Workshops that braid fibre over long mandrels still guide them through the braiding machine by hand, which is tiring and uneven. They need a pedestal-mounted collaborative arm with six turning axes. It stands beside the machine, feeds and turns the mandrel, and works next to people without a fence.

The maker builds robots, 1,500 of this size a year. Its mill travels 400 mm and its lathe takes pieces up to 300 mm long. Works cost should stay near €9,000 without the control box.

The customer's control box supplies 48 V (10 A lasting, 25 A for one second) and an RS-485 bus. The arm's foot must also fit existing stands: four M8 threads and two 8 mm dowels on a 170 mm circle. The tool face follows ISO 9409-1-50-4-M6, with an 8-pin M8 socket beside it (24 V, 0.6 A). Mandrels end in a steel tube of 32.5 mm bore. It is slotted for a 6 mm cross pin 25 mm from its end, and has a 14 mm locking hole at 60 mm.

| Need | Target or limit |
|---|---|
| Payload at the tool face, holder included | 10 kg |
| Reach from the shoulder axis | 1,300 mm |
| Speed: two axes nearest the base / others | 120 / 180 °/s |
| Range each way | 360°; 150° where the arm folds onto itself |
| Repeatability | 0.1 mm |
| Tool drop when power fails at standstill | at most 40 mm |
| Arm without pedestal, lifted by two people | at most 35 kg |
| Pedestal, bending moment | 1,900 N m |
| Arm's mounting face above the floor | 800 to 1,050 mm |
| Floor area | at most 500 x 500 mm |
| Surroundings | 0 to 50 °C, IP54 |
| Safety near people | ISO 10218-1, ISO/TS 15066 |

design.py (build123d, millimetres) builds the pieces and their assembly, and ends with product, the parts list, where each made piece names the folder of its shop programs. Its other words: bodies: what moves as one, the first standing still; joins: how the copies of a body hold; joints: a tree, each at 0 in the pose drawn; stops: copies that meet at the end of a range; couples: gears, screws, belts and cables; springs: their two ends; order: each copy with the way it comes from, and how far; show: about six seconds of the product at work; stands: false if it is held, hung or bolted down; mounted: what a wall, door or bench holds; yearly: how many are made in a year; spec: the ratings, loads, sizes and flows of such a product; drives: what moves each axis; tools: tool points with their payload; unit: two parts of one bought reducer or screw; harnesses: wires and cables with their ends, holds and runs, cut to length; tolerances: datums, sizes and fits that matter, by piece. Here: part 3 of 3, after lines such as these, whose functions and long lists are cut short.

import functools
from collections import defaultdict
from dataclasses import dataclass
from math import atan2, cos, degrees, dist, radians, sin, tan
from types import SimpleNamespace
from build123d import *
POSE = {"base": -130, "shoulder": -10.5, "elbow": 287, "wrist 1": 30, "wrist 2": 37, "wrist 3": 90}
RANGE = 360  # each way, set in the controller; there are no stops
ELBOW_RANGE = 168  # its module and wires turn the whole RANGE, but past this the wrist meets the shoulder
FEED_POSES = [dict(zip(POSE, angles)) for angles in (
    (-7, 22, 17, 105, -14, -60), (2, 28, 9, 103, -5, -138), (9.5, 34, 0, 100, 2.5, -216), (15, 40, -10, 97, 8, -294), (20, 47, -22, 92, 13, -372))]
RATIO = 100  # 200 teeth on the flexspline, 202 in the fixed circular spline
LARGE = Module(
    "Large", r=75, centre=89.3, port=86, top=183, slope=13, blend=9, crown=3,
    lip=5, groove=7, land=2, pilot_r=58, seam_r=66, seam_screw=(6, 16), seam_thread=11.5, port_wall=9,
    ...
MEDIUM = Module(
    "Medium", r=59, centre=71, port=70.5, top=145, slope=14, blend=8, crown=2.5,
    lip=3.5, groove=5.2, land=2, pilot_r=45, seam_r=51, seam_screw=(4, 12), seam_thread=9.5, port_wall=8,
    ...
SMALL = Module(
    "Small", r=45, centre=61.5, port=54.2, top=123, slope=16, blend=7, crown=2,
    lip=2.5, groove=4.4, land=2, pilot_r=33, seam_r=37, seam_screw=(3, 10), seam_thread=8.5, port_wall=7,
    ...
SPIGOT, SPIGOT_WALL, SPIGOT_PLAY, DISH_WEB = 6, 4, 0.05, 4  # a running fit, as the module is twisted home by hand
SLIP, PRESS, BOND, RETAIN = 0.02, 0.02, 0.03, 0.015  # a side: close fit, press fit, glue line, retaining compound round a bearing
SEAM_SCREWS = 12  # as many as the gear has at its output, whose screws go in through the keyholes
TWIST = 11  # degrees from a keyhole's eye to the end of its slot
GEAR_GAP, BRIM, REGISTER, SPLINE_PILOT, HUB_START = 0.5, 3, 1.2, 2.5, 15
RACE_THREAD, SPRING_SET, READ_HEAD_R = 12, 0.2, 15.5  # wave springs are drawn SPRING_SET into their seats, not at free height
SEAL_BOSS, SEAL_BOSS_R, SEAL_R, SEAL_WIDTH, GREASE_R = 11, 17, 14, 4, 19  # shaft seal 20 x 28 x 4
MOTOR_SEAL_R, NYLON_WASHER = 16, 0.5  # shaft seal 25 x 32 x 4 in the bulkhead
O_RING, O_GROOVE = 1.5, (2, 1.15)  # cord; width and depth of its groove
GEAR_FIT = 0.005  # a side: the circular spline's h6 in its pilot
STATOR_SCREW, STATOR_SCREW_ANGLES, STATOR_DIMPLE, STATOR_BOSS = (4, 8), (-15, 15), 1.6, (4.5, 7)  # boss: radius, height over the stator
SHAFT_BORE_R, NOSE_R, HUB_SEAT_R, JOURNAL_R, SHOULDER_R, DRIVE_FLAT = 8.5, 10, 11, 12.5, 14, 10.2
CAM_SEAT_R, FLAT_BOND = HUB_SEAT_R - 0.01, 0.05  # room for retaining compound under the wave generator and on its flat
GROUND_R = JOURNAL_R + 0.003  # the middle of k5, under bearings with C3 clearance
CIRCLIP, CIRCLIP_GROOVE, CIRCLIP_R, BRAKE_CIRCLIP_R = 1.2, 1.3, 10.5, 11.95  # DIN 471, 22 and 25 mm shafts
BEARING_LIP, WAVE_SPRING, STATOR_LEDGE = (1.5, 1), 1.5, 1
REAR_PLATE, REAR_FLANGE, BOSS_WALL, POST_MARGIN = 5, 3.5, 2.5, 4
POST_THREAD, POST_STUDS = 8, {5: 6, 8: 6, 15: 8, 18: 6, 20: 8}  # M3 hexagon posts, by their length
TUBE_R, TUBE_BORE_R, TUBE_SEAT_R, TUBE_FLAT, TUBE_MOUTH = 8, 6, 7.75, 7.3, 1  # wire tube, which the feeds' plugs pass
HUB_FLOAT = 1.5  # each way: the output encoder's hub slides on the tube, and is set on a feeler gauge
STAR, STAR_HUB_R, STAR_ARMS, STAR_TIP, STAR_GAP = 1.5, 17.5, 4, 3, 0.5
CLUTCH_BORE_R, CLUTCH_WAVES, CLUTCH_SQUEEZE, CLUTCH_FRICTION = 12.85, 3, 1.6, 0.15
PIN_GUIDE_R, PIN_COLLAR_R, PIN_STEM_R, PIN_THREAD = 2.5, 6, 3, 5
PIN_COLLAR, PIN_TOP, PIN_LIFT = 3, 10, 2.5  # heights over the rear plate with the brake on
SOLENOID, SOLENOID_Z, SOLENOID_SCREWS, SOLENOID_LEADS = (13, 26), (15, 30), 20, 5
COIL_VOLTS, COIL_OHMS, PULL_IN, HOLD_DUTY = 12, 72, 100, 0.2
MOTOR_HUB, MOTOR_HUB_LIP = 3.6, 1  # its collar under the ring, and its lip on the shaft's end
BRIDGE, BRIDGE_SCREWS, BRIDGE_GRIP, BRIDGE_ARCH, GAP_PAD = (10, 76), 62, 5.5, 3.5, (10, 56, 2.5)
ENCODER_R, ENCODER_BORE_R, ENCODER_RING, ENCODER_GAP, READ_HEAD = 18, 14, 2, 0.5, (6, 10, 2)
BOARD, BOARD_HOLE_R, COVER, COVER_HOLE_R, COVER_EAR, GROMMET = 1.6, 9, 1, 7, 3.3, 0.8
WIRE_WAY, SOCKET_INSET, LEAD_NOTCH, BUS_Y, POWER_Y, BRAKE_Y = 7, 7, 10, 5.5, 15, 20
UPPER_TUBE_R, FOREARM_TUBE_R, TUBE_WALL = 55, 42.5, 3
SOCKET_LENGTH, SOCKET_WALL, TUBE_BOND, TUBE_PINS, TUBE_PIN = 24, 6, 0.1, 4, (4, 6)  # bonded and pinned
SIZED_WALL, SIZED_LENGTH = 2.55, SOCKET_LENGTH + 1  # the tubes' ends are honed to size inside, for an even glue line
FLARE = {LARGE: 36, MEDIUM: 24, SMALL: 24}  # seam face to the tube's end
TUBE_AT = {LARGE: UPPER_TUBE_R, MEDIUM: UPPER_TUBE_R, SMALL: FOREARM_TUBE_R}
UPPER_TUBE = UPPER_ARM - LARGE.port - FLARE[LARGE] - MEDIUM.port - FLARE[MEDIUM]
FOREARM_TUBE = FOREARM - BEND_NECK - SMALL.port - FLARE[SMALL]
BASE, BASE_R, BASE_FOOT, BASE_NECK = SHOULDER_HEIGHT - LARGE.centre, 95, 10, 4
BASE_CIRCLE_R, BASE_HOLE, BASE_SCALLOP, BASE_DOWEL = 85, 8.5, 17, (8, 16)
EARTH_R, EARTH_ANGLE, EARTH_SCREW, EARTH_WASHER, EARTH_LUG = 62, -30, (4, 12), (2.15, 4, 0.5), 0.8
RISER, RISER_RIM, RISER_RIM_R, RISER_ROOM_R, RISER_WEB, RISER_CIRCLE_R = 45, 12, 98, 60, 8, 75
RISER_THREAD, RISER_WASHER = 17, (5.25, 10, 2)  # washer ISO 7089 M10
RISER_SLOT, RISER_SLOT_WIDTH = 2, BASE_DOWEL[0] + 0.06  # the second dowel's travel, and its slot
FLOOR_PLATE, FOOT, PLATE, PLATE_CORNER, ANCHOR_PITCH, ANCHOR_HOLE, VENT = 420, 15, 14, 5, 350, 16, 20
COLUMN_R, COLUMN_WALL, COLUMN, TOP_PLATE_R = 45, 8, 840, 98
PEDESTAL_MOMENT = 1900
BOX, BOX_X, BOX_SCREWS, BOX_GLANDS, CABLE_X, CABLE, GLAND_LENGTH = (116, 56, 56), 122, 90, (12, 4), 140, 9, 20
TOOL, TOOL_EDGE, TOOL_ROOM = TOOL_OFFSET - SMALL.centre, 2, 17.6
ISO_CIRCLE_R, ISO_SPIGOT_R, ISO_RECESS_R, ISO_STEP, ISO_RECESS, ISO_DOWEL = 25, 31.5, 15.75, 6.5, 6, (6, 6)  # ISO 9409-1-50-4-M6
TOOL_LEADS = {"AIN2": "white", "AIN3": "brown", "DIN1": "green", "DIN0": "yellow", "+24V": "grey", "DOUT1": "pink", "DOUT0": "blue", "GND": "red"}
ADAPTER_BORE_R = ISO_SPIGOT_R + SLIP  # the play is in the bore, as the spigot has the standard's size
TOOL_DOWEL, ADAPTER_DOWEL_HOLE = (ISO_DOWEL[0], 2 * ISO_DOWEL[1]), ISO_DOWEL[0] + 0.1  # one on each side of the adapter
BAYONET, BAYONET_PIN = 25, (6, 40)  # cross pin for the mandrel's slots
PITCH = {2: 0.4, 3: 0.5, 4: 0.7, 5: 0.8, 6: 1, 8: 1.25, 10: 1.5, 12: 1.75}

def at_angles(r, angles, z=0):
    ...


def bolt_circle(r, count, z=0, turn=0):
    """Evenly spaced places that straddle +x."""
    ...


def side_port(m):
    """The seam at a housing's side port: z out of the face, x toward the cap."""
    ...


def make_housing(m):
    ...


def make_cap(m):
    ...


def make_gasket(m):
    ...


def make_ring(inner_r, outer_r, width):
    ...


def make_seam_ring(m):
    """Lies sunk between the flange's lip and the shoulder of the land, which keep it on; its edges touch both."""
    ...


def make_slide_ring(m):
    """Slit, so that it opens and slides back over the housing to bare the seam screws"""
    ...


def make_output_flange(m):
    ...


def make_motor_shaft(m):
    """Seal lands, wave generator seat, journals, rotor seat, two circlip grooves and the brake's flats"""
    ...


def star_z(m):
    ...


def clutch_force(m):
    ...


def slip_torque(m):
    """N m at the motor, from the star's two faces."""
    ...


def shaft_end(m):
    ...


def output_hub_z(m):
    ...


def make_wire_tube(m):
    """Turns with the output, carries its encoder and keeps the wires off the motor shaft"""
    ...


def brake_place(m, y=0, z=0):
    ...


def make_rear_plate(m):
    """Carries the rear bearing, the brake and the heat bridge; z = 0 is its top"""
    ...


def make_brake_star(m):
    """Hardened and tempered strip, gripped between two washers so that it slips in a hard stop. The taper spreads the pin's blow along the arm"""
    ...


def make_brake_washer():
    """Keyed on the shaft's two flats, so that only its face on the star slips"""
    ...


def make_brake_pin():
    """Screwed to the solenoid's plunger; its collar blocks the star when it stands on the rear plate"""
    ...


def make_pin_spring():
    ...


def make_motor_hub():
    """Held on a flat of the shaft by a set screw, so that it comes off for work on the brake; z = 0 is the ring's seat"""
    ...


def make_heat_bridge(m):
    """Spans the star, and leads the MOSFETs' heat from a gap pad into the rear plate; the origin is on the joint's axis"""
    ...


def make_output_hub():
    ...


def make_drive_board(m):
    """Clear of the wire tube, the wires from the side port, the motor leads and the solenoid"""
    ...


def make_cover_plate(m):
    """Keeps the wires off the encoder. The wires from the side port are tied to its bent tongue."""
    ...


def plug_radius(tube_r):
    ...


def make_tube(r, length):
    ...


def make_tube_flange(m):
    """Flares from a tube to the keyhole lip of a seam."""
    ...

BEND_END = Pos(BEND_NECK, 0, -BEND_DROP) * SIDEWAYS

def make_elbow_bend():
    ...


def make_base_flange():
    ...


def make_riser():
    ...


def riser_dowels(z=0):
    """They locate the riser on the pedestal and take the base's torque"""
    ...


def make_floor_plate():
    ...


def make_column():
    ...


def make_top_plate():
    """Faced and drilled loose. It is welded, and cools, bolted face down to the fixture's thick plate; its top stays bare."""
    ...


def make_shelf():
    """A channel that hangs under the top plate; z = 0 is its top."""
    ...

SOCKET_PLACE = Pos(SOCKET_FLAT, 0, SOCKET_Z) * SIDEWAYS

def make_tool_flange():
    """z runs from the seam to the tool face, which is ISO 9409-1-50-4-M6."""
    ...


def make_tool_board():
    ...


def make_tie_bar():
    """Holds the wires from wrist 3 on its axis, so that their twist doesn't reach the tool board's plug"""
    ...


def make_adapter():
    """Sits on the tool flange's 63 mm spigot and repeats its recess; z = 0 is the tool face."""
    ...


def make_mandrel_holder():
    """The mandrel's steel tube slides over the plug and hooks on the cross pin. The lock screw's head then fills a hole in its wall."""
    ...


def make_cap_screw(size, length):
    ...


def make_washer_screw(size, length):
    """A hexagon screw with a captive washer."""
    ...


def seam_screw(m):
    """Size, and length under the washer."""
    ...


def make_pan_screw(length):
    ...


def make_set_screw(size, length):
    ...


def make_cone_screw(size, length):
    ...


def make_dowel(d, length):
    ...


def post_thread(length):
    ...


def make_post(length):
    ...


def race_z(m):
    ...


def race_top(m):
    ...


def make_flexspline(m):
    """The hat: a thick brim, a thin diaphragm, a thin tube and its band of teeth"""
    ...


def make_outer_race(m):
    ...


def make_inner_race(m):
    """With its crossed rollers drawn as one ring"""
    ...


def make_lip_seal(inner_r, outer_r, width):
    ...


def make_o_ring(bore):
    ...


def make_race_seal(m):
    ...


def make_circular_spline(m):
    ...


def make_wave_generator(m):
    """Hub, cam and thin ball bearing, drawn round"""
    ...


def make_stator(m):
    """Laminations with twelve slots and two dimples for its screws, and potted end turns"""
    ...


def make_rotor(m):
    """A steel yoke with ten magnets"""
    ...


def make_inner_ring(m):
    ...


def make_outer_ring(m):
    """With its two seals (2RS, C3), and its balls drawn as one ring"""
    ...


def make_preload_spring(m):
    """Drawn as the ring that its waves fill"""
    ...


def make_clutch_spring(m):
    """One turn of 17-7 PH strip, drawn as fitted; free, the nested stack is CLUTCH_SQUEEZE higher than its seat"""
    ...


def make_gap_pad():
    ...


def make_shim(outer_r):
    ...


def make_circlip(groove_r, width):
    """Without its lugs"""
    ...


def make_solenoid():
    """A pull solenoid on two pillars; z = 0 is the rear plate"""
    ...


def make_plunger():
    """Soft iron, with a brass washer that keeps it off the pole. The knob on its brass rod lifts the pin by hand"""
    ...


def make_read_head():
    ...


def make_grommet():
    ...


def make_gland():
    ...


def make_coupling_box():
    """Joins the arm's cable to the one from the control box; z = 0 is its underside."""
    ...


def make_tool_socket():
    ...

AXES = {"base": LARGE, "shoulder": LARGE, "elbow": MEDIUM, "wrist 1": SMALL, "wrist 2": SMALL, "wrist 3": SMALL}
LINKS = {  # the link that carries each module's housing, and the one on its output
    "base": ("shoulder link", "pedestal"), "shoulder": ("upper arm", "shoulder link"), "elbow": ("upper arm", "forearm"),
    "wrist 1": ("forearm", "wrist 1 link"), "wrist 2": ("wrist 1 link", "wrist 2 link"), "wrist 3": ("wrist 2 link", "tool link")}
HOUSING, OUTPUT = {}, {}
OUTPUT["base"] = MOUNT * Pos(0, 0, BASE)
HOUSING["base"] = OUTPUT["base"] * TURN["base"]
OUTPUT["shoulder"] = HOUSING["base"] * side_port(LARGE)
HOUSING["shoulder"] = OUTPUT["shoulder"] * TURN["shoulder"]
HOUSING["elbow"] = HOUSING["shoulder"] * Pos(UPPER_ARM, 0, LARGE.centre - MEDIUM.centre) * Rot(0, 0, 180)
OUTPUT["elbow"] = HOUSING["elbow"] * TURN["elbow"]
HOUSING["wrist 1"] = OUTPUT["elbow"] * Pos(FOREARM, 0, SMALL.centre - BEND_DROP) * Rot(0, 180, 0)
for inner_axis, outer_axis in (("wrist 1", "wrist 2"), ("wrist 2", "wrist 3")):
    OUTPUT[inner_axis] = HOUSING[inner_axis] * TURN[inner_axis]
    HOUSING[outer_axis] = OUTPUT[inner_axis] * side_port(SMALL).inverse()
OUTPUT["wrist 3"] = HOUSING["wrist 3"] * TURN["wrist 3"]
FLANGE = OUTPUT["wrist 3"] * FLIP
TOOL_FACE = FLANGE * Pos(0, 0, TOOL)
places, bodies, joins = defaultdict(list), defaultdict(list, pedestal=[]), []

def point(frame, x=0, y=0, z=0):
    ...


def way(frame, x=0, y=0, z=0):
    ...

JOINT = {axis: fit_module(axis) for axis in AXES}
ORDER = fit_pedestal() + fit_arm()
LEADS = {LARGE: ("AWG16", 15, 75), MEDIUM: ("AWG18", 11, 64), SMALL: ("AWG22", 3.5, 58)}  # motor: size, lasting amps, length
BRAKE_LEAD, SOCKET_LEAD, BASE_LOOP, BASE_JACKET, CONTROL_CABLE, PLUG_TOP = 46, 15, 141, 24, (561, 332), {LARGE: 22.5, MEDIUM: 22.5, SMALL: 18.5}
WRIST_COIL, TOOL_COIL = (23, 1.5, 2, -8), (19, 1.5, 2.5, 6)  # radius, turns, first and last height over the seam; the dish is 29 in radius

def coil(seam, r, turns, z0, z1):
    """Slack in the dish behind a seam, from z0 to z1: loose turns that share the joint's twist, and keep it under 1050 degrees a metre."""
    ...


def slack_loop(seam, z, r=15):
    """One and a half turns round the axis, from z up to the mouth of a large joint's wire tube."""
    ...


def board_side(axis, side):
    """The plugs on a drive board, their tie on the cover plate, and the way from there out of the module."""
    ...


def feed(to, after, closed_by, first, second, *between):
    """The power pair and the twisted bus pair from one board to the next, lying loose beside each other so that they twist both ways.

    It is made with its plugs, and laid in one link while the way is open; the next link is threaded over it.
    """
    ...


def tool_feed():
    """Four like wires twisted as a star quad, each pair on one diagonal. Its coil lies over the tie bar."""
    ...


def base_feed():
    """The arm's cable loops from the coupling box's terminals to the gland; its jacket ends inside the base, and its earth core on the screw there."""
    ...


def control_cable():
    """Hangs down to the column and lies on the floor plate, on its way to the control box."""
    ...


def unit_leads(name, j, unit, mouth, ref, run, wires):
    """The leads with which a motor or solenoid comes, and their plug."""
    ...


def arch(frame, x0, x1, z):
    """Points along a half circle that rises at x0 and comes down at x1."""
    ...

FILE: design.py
def module_leads(axis):
    j = JOINT[axis]
    m, (size, amps, motor_length) = j.m, LEADS[j.m]
    motor = j.frame * Rot(0, 0, m.motor_angle)
    outside, top = m.wire_flat + 3, m.board_z + PLUG_TOP[m]
    lead = [point(motor, m.brake_r + 2.5, 0, m.deck), point(motor, outside, 0, m.board_z - 2), *arch(motor, outside, m.socket_r, top + 1)]
    brake = j.frame * brake_place(m, SOLENOID_LEADS, m.deck + SOLENOID_Z[1]) * Rot(0, 0, 90)
    return [unit_leads(f"{axis} motor leads", j, j.stator, motor * Pos(m.brake_r + 1, 0, m.stack_z + m.stack + m.end_turns), "J5", [motor_length, *lead],
                       [(f"PHASE_{phase}", f"{size} PTFE {colour}", amps) for phase, colour in zip("UVW", ("red", "white", "black"))]),
            unit_leads(f"{axis} brake leads", j, j.solenoid, brake, "J6", [BRAKE_LEAD - m.posts[0], *arch(brake, 0, BRAKE_Y - SOLENOID_LEADS, 1)[1:]],
                       [("+48V_BRAKE", "AWG26 red", 0.15), ("BRAKE", "AWG26 blue", 0.15)])]


def tool_leads():
    back = FLANGE * SOCKET_PLACE * Pos(0, 0, -10)
    pins = [point(back, 0.6 * (-1) ** k, 0.6 * (3.5 - k)) for k in range(8)]
    return {"name": "Tool socket leads", "after": "Tool socket-1", "runs": [["socket", SOCKET_LEAD, "plug"]],
            "ends": {"socket": {"on": "Tool socket-1", "by": "lead", "at": point(back), "out": way(back, z=-1), "pins": dict(zip("12345678", pins))},
                     "plug": {"board": "Tool board-1", "ref": "J2", "fitted_in_place": True}},
            "wires": [[net, f"socket.{pin}", f"plug.{pin}", f"AWG28 {colour}", 0.6 if net in ("+24V", "GND") else 0.1]
                      for pin, (net, colour) in enumerate(TOOL_LEADS.items(), 1)]}


def port_axis(axis, *reach):
    return [point(HOUSING[axis] * side_port(AXES[axis]), z=z) for z in reach]


def wrist_coil(axis):
    return coil(HOUSING[axis] * side_port(SMALL), *WRIST_COIL)


HARNESSES = [
    control_cable(), base_feed(),
    feed("shoulder", "@base module", "@shoulder module", board_side("base", "port"), board_side("shoulder", "tube"), *slack_loop(OUTPUT["shoulder"], -18)),
    feed("elbow", "@shoulder module", "@elbow module", board_side("shoulder", "port"), board_side("elbow", "port"),
         *port_axis("shoulder", 60), *port_axis("elbow", 60)),
    feed("wrist 1", "@elbow module", "@wrist 1 module", board_side("elbow", "tube"), board_side("wrist 1", "port"),
         point(OUTPUT["elbow"] * BEND_END), *port_axis("wrist 1", 50)),
    feed("wrist 2", "@wrist 1 module", "@wrist 2 module", board_side("wrist 1", "tube"), board_side("wrist 2", "port"), *wrist_coil("wrist 2")),
    feed("wrist 3", "@wrist 2 module", "@wrist 3 module", board_side("wrist 2", "tube"), board_side("wrist 3", "port"), *wrist_coil("wrist 3")),
    tool_feed(), tool_leads(), *(harness for axis in AXES for harness in module_leads(axis))]

# ================================================================ parts list
BRIGHT, GREY, BLUE, DARK = "brushed aluminium", "#8e918e paint", "#9cc2d6 plastic", "#2e2b24 paint"
ALUMINIUM = "aluminium 6061-T6"
# The gears pass about 68% of a motor's torque. At full speed the windings make 43 V at most; the controller limits them to the joints' peaks.
# The brakes slip at about twice the load of the level arm with 10 kg, and under the gears' momentary limits.
RATINGS = {  # N m lasting and at peak, degrees a second, motor N m lasting and at peak, grams of stator and rotor
    LARGE: (260, 330, 120, 3.8, 9, 1250, 380), MEDIUM: (120, 150, 180, 1.8, 4.2, 520, 185), SMALL: (39, 56, 180, 0.55, 1.5, 190, 45)}


def made(name, material, finish, **more):
    return {name: {"folder": name.lower().replace(" ", "_"), "material": material, "finish": finish, **more}}


def threads(size, where, depth, male=False, pitch=None):
    return [{"male": male, "d": size, "pitch": pitch or PITCH[size], "from": point(place), "to": point(place, z=depth)} for place in where]


def module_pieces(m):
    *_, lasting, peak, stator_grams, rotor_grams = RATINGS[m]
    gear = {"bought": f"strain wave reducer, hollow hat type, high torque, size {m.gear_size}, ratio {RATIO}, with crossed roller bearing",
            "material": "alloy steel 42CrMo4", "finish": "steel"}
    motor = f"frameless servo motor {2 * m.stator_r:g} x {m.stack}, 48 V, {lasting} N m rated at {LEADS[m][1]} A, {peak} N m peak, stack dimpled for two set screws"
    size, (seam_size, seam_length), (turns, strip, fitted) = m.gear_screws[0], seam_screw(m), m.clutch
    return {
        **made(f"{m.name} housing", "aluminium A356", GREY),
        **made(f"{m.name} cap", "ABS", BLUE),
        **made(f"{m.name} cap gasket", "foam", "black rubber"),
        **made(f"{m.name} seam ring", "rubber NBR", "black rubber"),
        **made(f"{m.name} slide ring", "PTFE", "grey plastic", flexible=True),
        **made(f"{m.name} output flange", ALUMINIUM, BRIGHT),
        **made(f"{m.name} tube flange", ALUMINIUM, BRIGHT),
        **made(f"{m.name} wire tube", ALUMINIUM, "aluminium"),
        **made(f"{m.name} motor shaft", "steel C45", "steel"),
        **made(f"{m.name} rear plate", ALUMINIUM, "aluminium"),
        **made(f"{m.name} brake star", "spring steel", "blackened steel"),
        **made(f"{m.name} drive board", "FR4", "green plastic"),
        **made(f"{m.name} cover plate", "aluminium 5052-H32", "aluminium"),
        f"{m.name} circular spline": gear, f"{m.name} flexspline": gear, f"{m.name} wave generator": gear,
        f"{m.name} output bearing inner ring": {**gear, "threads": threads(size, bolt_circle(m.spline_circle_r, m.spline_count, race_top(m)), -RACE_THREAD)},
        f"{m.name} output bearing outer ring": {**gear, "threads": threads(size, bolt_circle(m.seam_r, SEAM_SCREWS, m.gear_z + BRIM, TWIST), RACE_THREAD)},
        f"{m.name} output bearing seal": {**gear, "material": "rubber NBR", "finish": "black rubber"},
        f"{m.name} motor stator": {"bought": motor, "material": "steel", "finish": "copper", "grams": stator_grams},
        f"{m.name} motor rotor": {"bought": motor, "material": "steel", "finish": "steel", "grams": rotor_grams},
        f"{m.name} brake clutch spring": {
            "bought": f"wave spring {2 * CLUTCH_BORE_R} x {2 * STAR_HUB_R:g} x {strip}, {CLUTCH_WAVES} waves; a stack of {turns} is {fitted + CLUTCH_SQUEEZE:g} high "
                      f"and gives {clutch_force(m):.0f} N at {fitted}, for a brake that slips at {slip_torque(m):.1f} N m",
            "material": "spring steel", "finish": "steel", "flexible": True},
        **{f"{m.name} {seat} O-ring": {"bought": f"ORING {bore}x{O_RING}", "material": "rubber NBR"} for seat, bore in zip(("brim", "spline"), m.o_rings)},
        f"{m.name} seam screw": {"bought": f"hexagon screw M{seam_size}x{m.seam_screw[1]} 10.9 with captive washer, ISO 10644", "material": "steel",
                                 "finish": "zinc steel", "threads": threads(seam_size, [Location()], -seam_length, male=True)},
        f"Bearing {m.bearing[0]} inner ring": {"bought": f"BEARING {m.bearing[0]}"},
        f"Bearing {m.bearing[0]} outer ring": {"bought": f"BEARING {m.bearing[0]}"},
        f"Wave spring for {m.bearing[0]}": {"bought": f"bearing preload wave spring for a {2 * m.bearing[1]:g} mm bore", "material": "spring steel", "finish": "steel", "flexible": True},
        **{f"Hexagon post M3x{length}": {
            "bought": f"hexagon standoff M3x{length}, male and female", "material": "steel", "finish": "zinc steel",
            "threads": threads(3, [Location()], -POST_STUDS[length], male=True) + threads(3, [Pos(0, 0, length)], -post_thread(length))}
           for length in m.posts}}


SOLENOID_UNIT = (f"pull solenoid, {COIL_OHMS} ohm coil for {COIL_VOLTS} V {COIL_VOLTS ** 2 / COIL_OHMS:g} W lasting, pulled in at 48 V for {PULL_IN} ms "
                 f"and held at {HOLD_DUTY:.0%} duty, 2.5 N at {PIN_LIFT} mm stroke, with anti-residual washer and hand knob")
PIECES = {
    **made("Floor plate", "structural steel S355", "#6f6c5c paint"), **made("Column", "mild steel S235", DARK),
    **made("Top plate", "mild steel S235", DARK), **made("Shelf", "aluminium 5052-H32", "aluminium"),
    **made("Riser", ALUMINIUM, BRIGHT), **made("Base flange", ALUMINIUM, BRIGHT),
    **module_pieces(LARGE), **module_pieces(MEDIUM), **module_pieces(SMALL),
    **made("Upper arm tube", "aluminium 6063-T6", BRIGHT), **made("Forearm tube", "aluminium 6063-T6", BRIGHT),
    **made("Elbow bend", "aluminium A356", GREY),
    **made("Brake washer", "phosphor bronze", "bronze"), **made("Brake pin", "case-hardening steel 16MnCr5", "steel"),
    **made("Brake pin spring", "stainless steel 304", "steel"),
    **made("Motor encoder hub", ALUMINIUM, "aluminium"), **made("Output encoder hub", ALUMINIUM, "aluminium"),
    **made("Tool flange", ALUMINIUM, BRIGHT), **made("Tool board", "FR4", "green plastic"),
    **made("Large heat bridge", ALUMINIUM, "aluminium"), **made("Medium heat bridge", ALUMINIUM, "aluminium"),
    **made("Tie bar", "aluminium 5052-H32", "aluminium"),
    **made("Tool adapter", ALUMINIUM, BRIGHT), **made("Mandrel holder", ALUMINIUM, "#262b28 paint"),

    "Motor encoder ring": {"bought": "incremental magnetic encoder ring 28 x 36", "material": "steel", "finish": "black plastic", "grams": 6},
    "Output encoder ring": {"bought": "absolute magnetic encoder ring 28 x 36", "material": "steel", "finish": "black plastic", "grams": 6},
    "Motor encoder read head": {"bought": "incremental encoder read head, solder-down, 3.3 V", "finish": "black plastic", "grams": 1},
    "Output encoder read head": {"bought": "absolute encoder read head, SSI, solder-down, 3.3 V", "finish": "black plastic", "grams": 1},
    "Brake solenoid": {"bought": SOLENOID_UNIT, "material": "steel", "finish": "blackened steel", "grams": 30},
    "Brake solenoid plunger": {"bought": SOLENOID_UNIT, "material": "steel", "finish": "nickel", "grams": 5,
                               "threads": threads(3, [Pos(0, 0, PIN_TOP)], 1 - PIN_THREAD, male=True)},
    "Thermal pad": {"bought": "soft thermal gap pad {} x {} x {}, 5 W/mK, insulating".format(*GAP_PAD), "material": "silicone", "finish": "grey plastic"},
    "Motor shaft seal": {"bought": "radial shaft seal 25 x 32 x 4", "material": "rubber NBR", "finish": "black rubber"},
    "Shaft seal": {"bought": "radial shaft seal 20 x 28 x 4", "material": "rubber NBR", "finish": "black rubber"},
    "Grommet": {"bought": f"open grommet for a {2 * COVER_HOLE_R} mm hole in {COVER} mm sheet", "material": "rubber EPDM", "finish": "black rubber"},
    "Circlip": {"bought": "circlip DIN 471 22 x 1.2", "material": "spring steel", "finish": "blackened steel", "flexible": True},
    "Brake circlip": {"bought": "circlip DIN 471 25 x 1.2", "material": "spring steel", "finish": "blackened steel", "flexible": True},
    "Brake shim": {"bought": "shim ring DIN 988 25 x 35 x 0.5", "material": "spring steel", "finish": "steel"},
    "Bearing shim": {"bought": "inner ring shim 25 x 28 x 0.5", "material": "spring steel", "finish": "steel"},
    "Cable gland": {"bought": "EMC cable gland M16 x 1.5 for a 9 mm cable, with a contact spring all round its screen", "material": "brass C360", "finish": "nickel",
                    "threads": threads(16, [Location()], -8, male=True, pitch=1.5)},
    "Cable coupling box": {"bought": "cable coupling box with screw terminals, 48 V 32 A, earth, bus and screen, IP65", "finish": "black plastic", "grams": 180,
                           "threads": threads(4, list(GridLocations(BOX_SCREWS, 0, 2, 1)), 10)},
    "Tool socket": {"bought": "M8 panel connector, 8 pins, with leads", "material": "brass C360", "finish": "steel", "grams": 6,
                    "threads": threads(8, [Location()], -10, male=True, pitch=0.5)},
    "Floor anchor": {"bought": "concrete screw anchor 12 x 90", "material": "steel", "finish": "#55534a paint", "hosted": True},
    "Alignment screw": {"bought": "ISO4762 M3x10"}, "Grease plug": {"bought": "ISO7045 M3x5"}, "Hub set screw": {"bought": "ISO4026 M3x6"},
    "Stator set screw": {"bought": "set screw with cone point M{}x{}, ISO 4027".format(*STATOR_SCREW), "material": "steel", "finish": "blackened steel",
                         "threads": threads(STATOR_SCREW[0], [Location()], STATOR_SCREW[0] / 2 - STATOR_SCREW[1], male=True)},
    "Earth screw": {"bought": "ISO4762 M{}x{}".format(*EARTH_SCREW)},
    "Earth washer": {"bought": "serrated lock washer DIN 6798 A 4.3", "material": "spring steel", "finish": "zinc steel"},
    "Pan screw M3x5": {"bought": "ISO7045 M3x5"}, "Motor hub set screw": {"bought": "ISO4026 M2x5"},
    "Board washer": {"bought": "NYLON M3"}, "Grease plug washer": {"bought": "NYLON M3"}, "Riser washer": {"bought": "ISO7089 M10"},
    **{name: {"bought": f"ISO2338 {d}x{length}"}
       for name, (d, length) in (("Tube pin", TUBE_PIN), ("Base dowel", BASE_DOWEL), ("Tool dowel", TOOL_DOWEL), ("Cross pin", BAYONET_PIN))},
    **{name: {"bought": "ISO4762 " + name.split()[-1]} for name in places if name.startswith("Cap screw")}}


def motion(axis):
    """A joint's hinge, its motor's hinge, the slip of its brake star and the slide of its brake pin."""
    j, (case, output) = JOINT[axis], LINKS[axis]
    on, moves = (output, case) if axis in ("base", "shoulder") else (case, output)
    along = {"at": point(j.frame, z=race_z(j.m)), "axis": way(j.frame, z=1)}
    from_zero, reach = (POSE[axis] - 180, ELBOW_RANGE) if axis == "elbow" else (POSE[axis], RANGE)
    # The brake is drawn released: its pin is held up only while the solenoid has current
    return [
        {"name": axis, "type": "hinge", "on": on, "moves": moves, **along, "range": [-reach - from_zero, reach - from_zero]},
        {"name": f"{axis} rotor", "type": "hinge", "on": case, "moves": f"{axis} rotor", **along},
        # The star turns with the shaft, and slips only when the pin stops it.
        {"name": f"{axis} brake slip", "type": "hinge", "on": f"{axis} rotor", "moves": f"{axis} brake star", "at": point(j.frame, z=star_z(j.m)),
         "axis": along["axis"], "holds_by": j.washer + j.star},
        {"name": f"{axis} brake", "type": "slide", "on": case, "moves": f"{axis} brake pin", "at": point(j.frame * brake_place(j.m, z=j.m.deck)),
         "axis": along["axis"], "range": [-PIN_LIFT, 0], "holds_by": j.solenoid + j.plunger}]


def tolerances():
    """The seats of gear, motor and encoders, the seams' pilots, the tool face, the O-rings' grooves, the glue lines and the dowel holes."""
    def dowel_holes(where):
        return [{"at": point(place), "size": "H7", "position": 0.025} for place in where]

    def base_dowels(z):
        return dowel_holes(at_angles(BASE_CIRCLE_R, (90, 270), z))

    def groove_floor(bore, z):
        return {"at": [(bore + O_RING) / 2, 0, z], "place": 0.04}

    ring_seat = {"at": [0, ENCODER_BORE_R - BOND, ENCODER_RING / 2], "size": "h7"}
    held = {"Top plate": {"datums": [[RISER_CIRCLE_R, 0, PLATE]], "features": dowel_holes(riser_dowels(PLATE - 4))},
            "Riser": {"datums": [[0, 0, RISER]], "features": [
                *base_dowels(RISER - 4), *dowel_holes(riser_dowels(4)[:1]),
                *({"at": point(riser_dowels(4)[1], y=side * RISER_SLOT_WIDTH / 2), "place": 0.02} for side in (-1, 1))]},
            "Base flange": {"datums": [[-BASE_CIRCLE_R, 0, 0]], "features": [*base_dowels(4), {"at": [0, LARGE.pilot_r, BASE - 3], "size": "H7"}]},
            "Tool flange": {"datums": [[-SMALL.seam_r, 0, 0]], "features": [
                {"at": [0, SMALL.pilot_r, SPIGOT / 2], "size": "H8"}, {"at": [0, ISO_SPIGOT_R, TOOL - 3], "size": "h8"},
                {"at": [0, ISO_RECESS_R, TOOL - 3], "size": "H7"}, *dowel_holes([Pos(ISO_CIRCLE_R, 0, TOOL - 3)])]},
            "Tool adapter": {"datums": [[0, ISO_CIRCLE_R, 0]], "features": [
                {"at": [0, ADAPTER_BORE_R, -3], "size": "H7"}, {"at": [0, ISO_RECESS_R, 8], "size": "H7"},
                {"at": [ISO_CIRCLE_R, 0, 8], "size": "H11", "position": 0.05}]},
            "Mandrel holder": {"datums": [[0, ISO_CIRCLE_R, 0]], "features": [
                {"at": [0, ISO_RECESS_R - SLIP, -2], "size": "h7"}, *dowel_holes([Pos(ISO_CIRCLE_R, 0, 3)])]},
            "Motor encoder hub": {"datums": [[0, NOSE_R + 1, ENCODER_RING - MOTOR_HUB_LIP]], "features": [
                {"at": [0, GROUND_R + SLIP / 2, -1], "size": "H7"}, ring_seat, {"at": [0, ENCODER_BORE_R + 1, 0], "place": 0.03}]},
            "Output encoder hub": {"datums": [[0, ENCODER_BORE_R + 1, ENCODER_RING]], "features": [{"at": [0, TUBE_SEAT_R, 3], "size": "H7"}, ring_seat]},
            "Elbow bend": {"datums": [[-MEDIUM.seam_r, 0, 0]], "features": [
                {"at": [0, MEDIUM.pilot_r, -SPIGOT / 2], "size": "H8"}, {"at": point(BEND_END, 0, plug_radius(FOREARM_TUBE_R), 5), "size": "h9"}]}}
    for name, r, length in (("Upper arm tube", UPPER_TUBE_R, UPPER_TUBE), ("Forearm tube", FOREARM_TUBE_R, FOREARM_TUBE)):
        held[name] = {"datums": [[r - 1, 0, 0]], "features": [{"at": [r - SIZED_WALL, 0, z], "size": "H9"} for z in (5, length - 5)]}
    for m in RATINGS:
        spigot, face, pressed = {"at": [0, m.spigot_r, -SPIGOT / 2], "size": "h7"}, [m.r - 1.5, 0, 0], m.dish_floor + 5
        pilot, register = [m.spline_r, 0, m.gear_top - 1], [0, m.stator_r, -REAR_FLANGE - 0.5]
        held[f"{m.name} tube flange"] = {"datums": [face], "features": [spigot, {"at": [plug_radius(TUBE_AT[m]), 0, FLARE[m] + 5], "size": "h9"}]}
        held[f"{m.name} output flange"] = {"datums": [face], "features": [
            spigot, {"at": [TUBE_SEAT_R, 0, pressed], "size": "JS6"}, {"at": [m.brim_r - GEAR_FIT, 0, m.gear_z + 0.5], "size": "h7"},
            {"at": [SEAL_R, 0, m.seal_top - 2], "size": "H8"}, groove_floor(m.o_rings[0], m.gear_z - O_GROOVE[1])]}
        held[f"{m.name} wire tube"] = {"datums": [[TUBE_BORE_R + TUBE_MOUTH + 0.2, 0, m.dish_floor]], "features": [
            {"at": [TUBE_SEAT_R + PRESS, 0, pressed], "size": "js6"}, {"at": [0, TUBE_SEAT_R - SLIP / 2, output_hub_z(m)], "size": "h7"},
            {"at": [0, TUBE_R - 0.1, output_hub_z(m) - HUB_FLOAT], "place": 0.1}]}
        held[f"{m.name} housing"] = {"datums": [[m.spline_circle_r, 0, m.gear_top], pilot], "features": [
            {"at": pilot, "size": "H7"}, {"at": [MOTOR_SEAL_R, 0, m.gear_top + 2], "size": "H8"}, groove_floor(m.o_rings[1], m.gear_top + O_GROOVE[1]),
            {"at": [m.bearing[1], 0, m.front_bearing_z + 3], "size": "H6", "position": 0.025, "ra": 0.8},
            {"at": [m.sleeve_bore_r, 0, m.stack_z + 3], "size": "H7", "position": 0.03}, {"at": [0, m.stator_r + 1.5, m.sleeve_top], "place": 0.1},
            {"at": point(side_port(m), 0, m.pilot_r, -SPIGOT / 2), "size": "H8"}]}
        held[f"{m.name} rear plate"] = {"datums": [[0, m.stator_r + 2, -REAR_FLANGE], register], "features": [
            {"at": register, "size": "h6"}, {"at": [m.bearing[1] + RETAIN, 0, -4], "size": "H7", "position": 0.02},
            *({"at": [0, m.bearing[1] - 0.5, z], "place": 0.04} for z in (0, -BEARING_LIP[1]))]}
        held[f"{m.name} motor shaft"] = {"datums": [[0, JOURNAL_R + 1, m.rear_bearing_z], [0, GROUND_R, m.front_bearing_z + 3]], "features": [
            {"at": [0, CAM_SEAT_R, m.hub_z + 3], "size": "js5", "position": 0.01}, {"at": [DRIVE_FLAT, 0, m.hub_z + 3], "place": 0.03},
            {"at": [0, m.rotor_seat_r - BOND, m.stack_z + 3], "size": "js7"}, {"at": [0, NOSE_R, m.seal_top - 1], "size": "h8", "ra": 0.4},
            {"at": [0, NOSE_R + 1, shaft_end(m)], "place": 0.04},
            *({"at": [0, GROUND_R, z + 3], "size": "js5"} for z in (m.front_bearing_z, m.rear_bearing_z))]}
    return {name: {"general": "ISO 2768-mK", **sizes} for name, sizes in held.items()} | {"together": [
        ["Upper arm tube", "Large tube flange"], ["Upper arm tube", "Medium tube flange"],
        ["Forearm tube", "Elbow bend"], ["Forearm tube", "Small tube flange"]]}


def copies(name, piece):
    return [place * piece for place in places[name]]


if __name__ == "__main__":
    assembly = Compound(children=[
        *copies("Floor plate", make_floor_plate()),  # Floor plate
        *copies("Column", make_column()),  # Column
        *copies("Top plate", make_top_plate()),  # Top plate
        *copies("Shelf", make_shelf()),  # Shelf
        *copies("Riser", make_riser()),  # Riser
        *copies("Base flange", make_base_flange()),  # Base flange
        *copies("Floor anchor", make_washer_screw(12, FOOT)),  # Floor anchor
        *copies("Cable coupling box", make_coupling_box()),  # Cable coupling box
        *copies("Cable gland", make_gland()),  # Cable gland
        *copies("Large housing", make_housing(LARGE)),  # Large housing
        *copies("Large cap", make_cap(LARGE)),  # Large cap
        *copies("Large cap gasket", make_gasket(LARGE)),  # Large cap gasket
        *copies("Large seam ring", make_seam_ring(LARGE)),  # Large seam ring
        *copies("Large slide ring", make_slide_ring(LARGE)),  # Large slide ring
        *copies("Large output flange", make_output_flange(LARGE)),  # Large output flange
        *copies("Large tube flange", make_tube_flange(LARGE)),  # Large tube flange
        *copies("Large wire tube", make_wire_tube(LARGE)),  # Large wire tube
        *copies("Large motor shaft", make_motor_shaft(LARGE)),  # Large motor shaft
        *copies("Large rear plate", make_rear_plate(LARGE)),  # Large rear plate
        *copies("Large brake star", make_brake_star(LARGE)),  # Large brake star
        *copies("Large drive board", make_drive_board(LARGE)),  # Large drive board
        *copies("Large cover plate", make_cover_plate(LARGE)),  # Large cover plate
        *copies("Large circular spline", make_circular_spline(LARGE)),  # Large circular spline
        *copies("Large flexspline", make_flexspline(LARGE)),  # Large flexspline
        *copies("Large wave generator", make_wave_generator(LARGE)),  # Large wave generator
        *copies("Large output bearing inner ring", make_inner_race(LARGE)),  # Large output bearing inner ring
        *copies("Large output bearing outer ring", make_outer_race(LARGE)),  # Large output bearing outer ring
        *copies("Large output bearing seal", make_race_seal(LARGE)),  # Large output bearing seal
        *copies("Large motor stator", make_stator(LARGE)),  # Large motor stator
        *copies("Large motor rotor", make_rotor(LARGE)),  # Large motor rotor
        *copies("Large brake clutch spring", make_clutch_spring(LARGE)),  # Large brake clutch spring
        *copies("Large brim O-ring", make_o_ring(LARGE.o_rings[0])),  # Large brim O-ring
        *copies("Large spline O-ring", make_o_ring(LARGE.o_rings[1])),  # Large spline O-ring
        *copies("Large heat bridge", make_heat_bridge(LARGE)),  # Large heat bridge
        *copies("Large seam screw", make_washer_screw(*seam_screw(LARGE))),  # Large seam screw
        *copies("Medium housing", make_housing(MEDIUM)),  # Medium housing
        *copies("Medium cap", make_cap(MEDIUM)),  # Medium cap
        *copies("Medium cap gasket", make_gasket(MEDIUM)),  # Medium cap gasket
        *copies("Medium seam ring", make_seam_ring(MEDIUM)),  # Medium seam ring
        *copies("Medium slide ring", make_slide_ring(MEDIUM)),  # Medium slide ring
        *copies("Medium output flange", make_output_flange(MEDIUM)),  # Medium output flange
        *copies("Medium tube flange", make_tube_flange(MEDIUM)),  # Medium tube flange
        *copies("Medium wire tube", make_wire_tube(MEDIUM)),  # Medium wire tube
        *copies("Medium motor shaft", make_motor_shaft(MEDIUM)),  # Medium motor shaft
        *copies("Medium rear plate", make_rear_plate(MEDIUM)),  # Medium rear plate
        *copies("Medium brake star", make_brake_star(MEDIUM)),  # Medium brake star
        *copies("Medium drive board", make_drive_board(MEDIUM)),  # Medium drive board
        *copies("Medium cover plate", make_cover_plate(MEDIUM)),  # Medium cover plate
        *copies("Medium circular spline", make_circular_spline(MEDIUM)),  # Medium circular spline
        *copies("Medium flexspline", make_flexspline(MEDIUM)),  # Medium flexspline
        *copies("Medium wave generator", make_wave_generator(MEDIUM)),  # Medium wave generator
        *copies("Medium output bearing inner ring", make_inner_race(MEDIUM)),  # Medium output bearing inner ring
        *copies("Medium output bearing outer ring", make_outer_race(MEDIUM)),  # Medium output bearing outer ring
        *copies("Medium output bearing seal", make_race_seal(MEDIUM)),  # Medium output bearing seal
        *copies("Medium motor stator", make_stator(MEDIUM)),  # Medium motor stator
        *copies("Medium motor rotor", make_rotor(MEDIUM)),  # Medium motor rotor
        *copies("Medium brake clutch spring", make_clutch_spring(MEDIUM)),  # Medium brake clutch spring
        *copies("Medium brim O-ring", make_o_ring(MEDIUM.o_rings[0])),  # Medium brim O-ring
        *copies("Medium spline O-ring", make_o_ring(MEDIUM.o_rings[1])),  # Medium spline O-ring
        *copies("Medium heat bridge", make_heat_bridge(MEDIUM)),  # Medium heat bridge
        *copies("Medium seam screw", make_washer_screw(*seam_screw(MEDIUM))),  # Medium seam screw
        *copies("Small housing", make_housing(SMALL)),  # Small housing
        *copies("Small cap", make_cap(SMALL)),  # Small cap
        *copies("Small cap gasket", make_gasket(SMALL)),  # Small cap gasket
        *copies("Small seam ring", make_seam_ring(SMALL)),  # Small seam ring
        *copies("Small slide ring", make_slide_ring(SMALL)),  # Small slide ring
        *copies("Small output flange", make_output_flange(SMALL)),  # Small output flange
        *copies("Small tube flange", make_tube_flange(SMALL)),  # Small tube flange
        *copies("Small wire tube", make_wire_tube(SMALL)),  # Small wire tube
        *copies("Small motor shaft", make_motor_shaft(SMALL)),  # Small motor shaft
        *copies("Small rear plate", make_rear_plate(SMALL)),  # Small rear plate
        *copies("Small brake star", make_brake_star(SMALL)),  # Small brake star
        *copies("Small drive board", make_drive_board(SMALL)),  # Small drive board
        *copies("Small cover plate", make_cover_plate(SMALL)),  # Small cover plate
        *copies("Small circular spline", make_circular_spline(SMALL)),  # Small circular spline
        *copies("Small flexspline", make_flexspline(SMALL)),  # Small flexspline
        *copies("Small wave generator", make_wave_generator(SMALL)),  # Small wave generator
        *copies("Small output bearing inner ring", make_inner_race(SMALL)),  # Small output bearing inner ring
        *copies("Small output bearing outer ring", make_outer_race(SMALL)),  # Small output bearing outer ring
        *copies("Small output bearing seal", make_race_seal(SMALL)),  # Small output bearing seal
        *copies("Small motor stator", make_stator(SMALL)),  # Small motor stator
        *copies("Small motor rotor", make_rotor(SMALL)),  # Small motor rotor
        *copies("Small brake clutch spring", make_clutch_spring(SMALL)),  # Small brake clutch spring
        *copies("Small brim O-ring", make_o_ring(SMALL.o_rings[0])),  # Small brim O-ring
        *copies("Small spline O-ring", make_o_ring(SMALL.o_rings[1])),  # Small spline O-ring
        *copies("Small seam screw", make_washer_screw(*seam_screw(SMALL))),  # Small seam screw
        *copies("Bearing 6005 inner ring", make_inner_ring(LARGE)),  # Bearing 6005 inner ring
        *copies("Bearing 6005 outer ring", make_outer_ring(LARGE)),  # Bearing 6005 outer ring
        *copies("Wave spring for 6005", make_preload_spring(LARGE)),  # Wave spring for 6005
        *copies("Bearing 6805 inner ring", make_inner_ring(SMALL)),  # Bearing 6805 inner ring
        *copies("Bearing 6805 outer ring", make_outer_ring(SMALL)),  # Bearing 6805 outer ring
        *copies("Wave spring for 6805", make_preload_spring(SMALL)),  # Wave spring for 6805
        *copies("Shaft seal", make_lip_seal(NOSE_R, SEAL_R, SEAL_WIDTH)),  # Shaft seal
        *copies("Motor shaft seal", make_lip_seal(JOURNAL_R, MOTOR_SEAL_R, SEAL_WIDTH)),  # Motor shaft seal
        *copies("Thermal pad", make_gap_pad()),  # Thermal pad
        *copies("Grommet", make_grommet()),  # Grommet
        *copies("Circlip", make_circlip(CIRCLIP_R, 2.8)),  # Circlip
        *copies("Brake circlip", make_circlip(BRAKE_CIRCLIP_R, 3)),  # Brake circlip
        *copies("Brake shim", make_shim(STAR_HUB_R)),  # Brake shim
        *copies("Bearing shim", make_shim(SHOULDER_R)),  # Bearing shim
        *copies("Brake washer", make_brake_washer()),  # Brake washer
        *copies("Brake pin", make_brake_pin()),  # Brake pin
        *copies("Brake pin spring", make_pin_spring()),  # Brake pin spring
        *copies("Brake solenoid", make_solenoid()),  # Brake solenoid
        *copies("Brake solenoid plunger", make_plunger()),  # Brake solenoid plunger
        *copies("Motor encoder hub", make_motor_hub()),  # Motor encoder hub
        *copies("Output encoder hub", make_output_hub()),  # Output encoder hub
        *copies("Motor encoder ring", make_ring(ENCODER_BORE_R, ENCODER_R, ENCODER_RING)),  # Motor encoder ring
        *copies("Output encoder ring", make_ring(ENCODER_BORE_R, ENCODER_R, ENCODER_RING)),  # Output encoder ring
        *copies("Motor encoder read head", make_read_head()),  # Motor encoder read head
        *copies("Output encoder read head", make_read_head()),  # Output encoder read head
        *copies("Upper arm tube", make_tube(UPPER_TUBE_R, UPPER_TUBE)),  # Upper arm tube
        *copies("Elbow bend", make_elbow_bend()),  # Elbow bend
        *copies("Forearm tube", make_tube(FOREARM_TUBE_R, FOREARM_TUBE)),  # Forearm tube
        *copies("Tool flange", make_tool_flange()),  # Tool flange
        *copies("Tool board", make_tool_board()),  # Tool board
        *copies("Tie bar", make_tie_bar()),  # Tie bar
        *copies("Tool socket", make_tool_socket()),  # Tool socket
        *copies("Tool adapter", make_adapter()),  # Tool adapter
        *copies("Mandrel holder", make_mandrel_holder()),  # Mandrel holder
        *copies("Hexagon post M3x5", make_post(5)),  # Hexagon post M3x5
        *copies("Hexagon post M3x8", make_post(8)),  # Hexagon post M3x8
        *copies("Hexagon post M3x15", make_post(15)),  # Hexagon post M3x15
        *copies("Hexagon post M3x18", make_post(18)),  # Hexagon post M3x18
        *copies("Hexagon post M3x20", make_post(20)),  # Hexagon post M3x20
        *copies("Tube pin", make_dowel(*TUBE_PIN)),  # Tube pin
        *copies("Base dowel", make_dowel(*BASE_DOWEL)),  # Base dowel
        *copies("Tool dowel", make_dowel(*TOOL_DOWEL)),  # Tool dowel
        *copies("Cross pin", make_dowel(*BAYONET_PIN)),  # Cross pin
        *copies("Alignment screw", make_cap_screw(3, 10)),  # Alignment screw
        *copies("Grease plug", make_pan_screw(5)),  # Grease plug
        *copies("Hub set screw", make_set_screw(3, 6)),  # Hub set screw
        *copies("Motor hub set screw", make_set_screw(2, 5)),  # Motor hub set screw
        *copies("Stator set screw", make_cone_screw(*STATOR_SCREW)),  # Stator set screw
        *copies("Earth screw", make_cap_screw(*EARTH_SCREW)),  # Earth screw
        *copies("Earth washer", make_ring(*EARTH_WASHER)),  # Earth washer
        *copies("Pan screw M3x5", make_pan_screw(5)),  # Pan screw M3x5
        *copies("Riser washer", make_ring(*RISER_WASHER)),  # Riser washer
        *copies("Board washer", make_ring(1.6, 3.5, NYLON_WASHER)),  # Board washer
        *copies("Grease plug washer", make_ring(1.6, 3.5, NYLON_WASHER)),  # Grease plug washer
        *copies("Cap screw M3x10", make_cap_screw(3, 10)),  # Cap screw M3x10
        *copies("Cap screw M3x20", make_cap_screw(3, 20)),  # Cap screw M3x20
        *copies("Cap screw M3x35", make_cap_screw(3, 35)),  # Cap screw M3x35
        *copies("Cap screw M4x12", make_cap_screw(4, 12)),  # Cap screw M4x12
        *copies("Cap screw M4x25", make_cap_screw(4, 25)),  # Cap screw M4x25
        *copies("Cap screw M5x16", make_cap_screw(5, 16)),  # Cap screw M5x16
        *copies("Cap screw M5x30", make_cap_screw(5, 30)),  # Cap screw M5x30
        *copies("Cap screw M6x12", make_cap_screw(6, 12)),  # Cap screw M6x12
        *copies("Cap screw M6x50", make_cap_screw(6, 50)),  # Cap screw M6x50
        *copies("Cap screw M8x25", make_cap_screw(8, 25)),  # Cap screw M8x25
        *copies("Cap screw M10x35", make_cap_screw(10, 35)),  # Cap screw M10x35
    ])

product = {
    "name": "Six-axis collaborative robot arm on a pedestal",
    "yearly": 1500,
    "pieces": PIECES,
    "bodies": bodies,
    "joins": joins,
    "joints": [joint for axis in AXES for joint in motion(axis)],
    "stops": [{"joint": f"{axis} brake", "at": at, "between": pair}
              for axis, j in JOINT.items() for at, pair in ((0, j.plunger + j.solenoid), (-PIN_LIFT, j.pin + j.plate))],
    "springs": [{"copy": j.spring[0], "from": [LINKS[axis][0], point(j.frame * brake_place(j.m, z=j.m.deck + SOLENOID_Z[0]))],
                 "to": [f"{axis} brake pin", point(j.frame * brake_place(j.m, z=j.m.deck + PIN_LIFT + PIN_COLLAR))]} for axis, j in JOINT.items()],
    # The output turns against the motor; at base and shoulder it stands still and the housing turns.
    "couples": [{"follows": f"{axis} rotor", "drive": axis, "ratio": RATIO if axis in ("base", "shoulder") else -RATIO,
                 "between": j.cam + j.flexspline, "unit": True} for axis, j in JOINT.items()],
    "drives": [{"joint": axis, "by": j.stator + j.rotor, "rated": RATINGS[j.m][0], "peak": RATINGS[j.m][1], "speed": RATINGS[j.m][2], "brake": True}
               for axis, j in JOINT.items()],
    "tools": [{"on": "Tool flange-1", "at": point(TOOL_FACE), "payload_kg": 10}],
    "harnesses": HARNESSES,
    "order": ORDER,
    "show": [{"move": FEED_POSES[0], "seconds": 1.2},
             *({"move": pose, "seconds": 0.45, "steady": True} for pose in FEED_POSES[1:] + FEED_POSES[-2::-1]),
             {"move": dict.fromkeys(AXES, 0), "seconds": 1.2}],
    "stands": False,
    "mounted": ["Floor plate-1", *(f"Floor anchor-{k}" for k in range(1, 5))],
    "spec": {"grams": 28900 + 41000, "volts": 48, "watts": 350, "ip": 54, "celsius": [0, 50],
             "loads": [{"on": "Top plate-1", "newtons": round(1000 * PEDESTAL_MOMENT / COLUMN), "way": [1, 0, 0]}],
             "mates": [["Base flange-1", "PCD 170"], ["Tool flange-1", "PCD 50"]]},
    "tolerances": tolerances(),
}
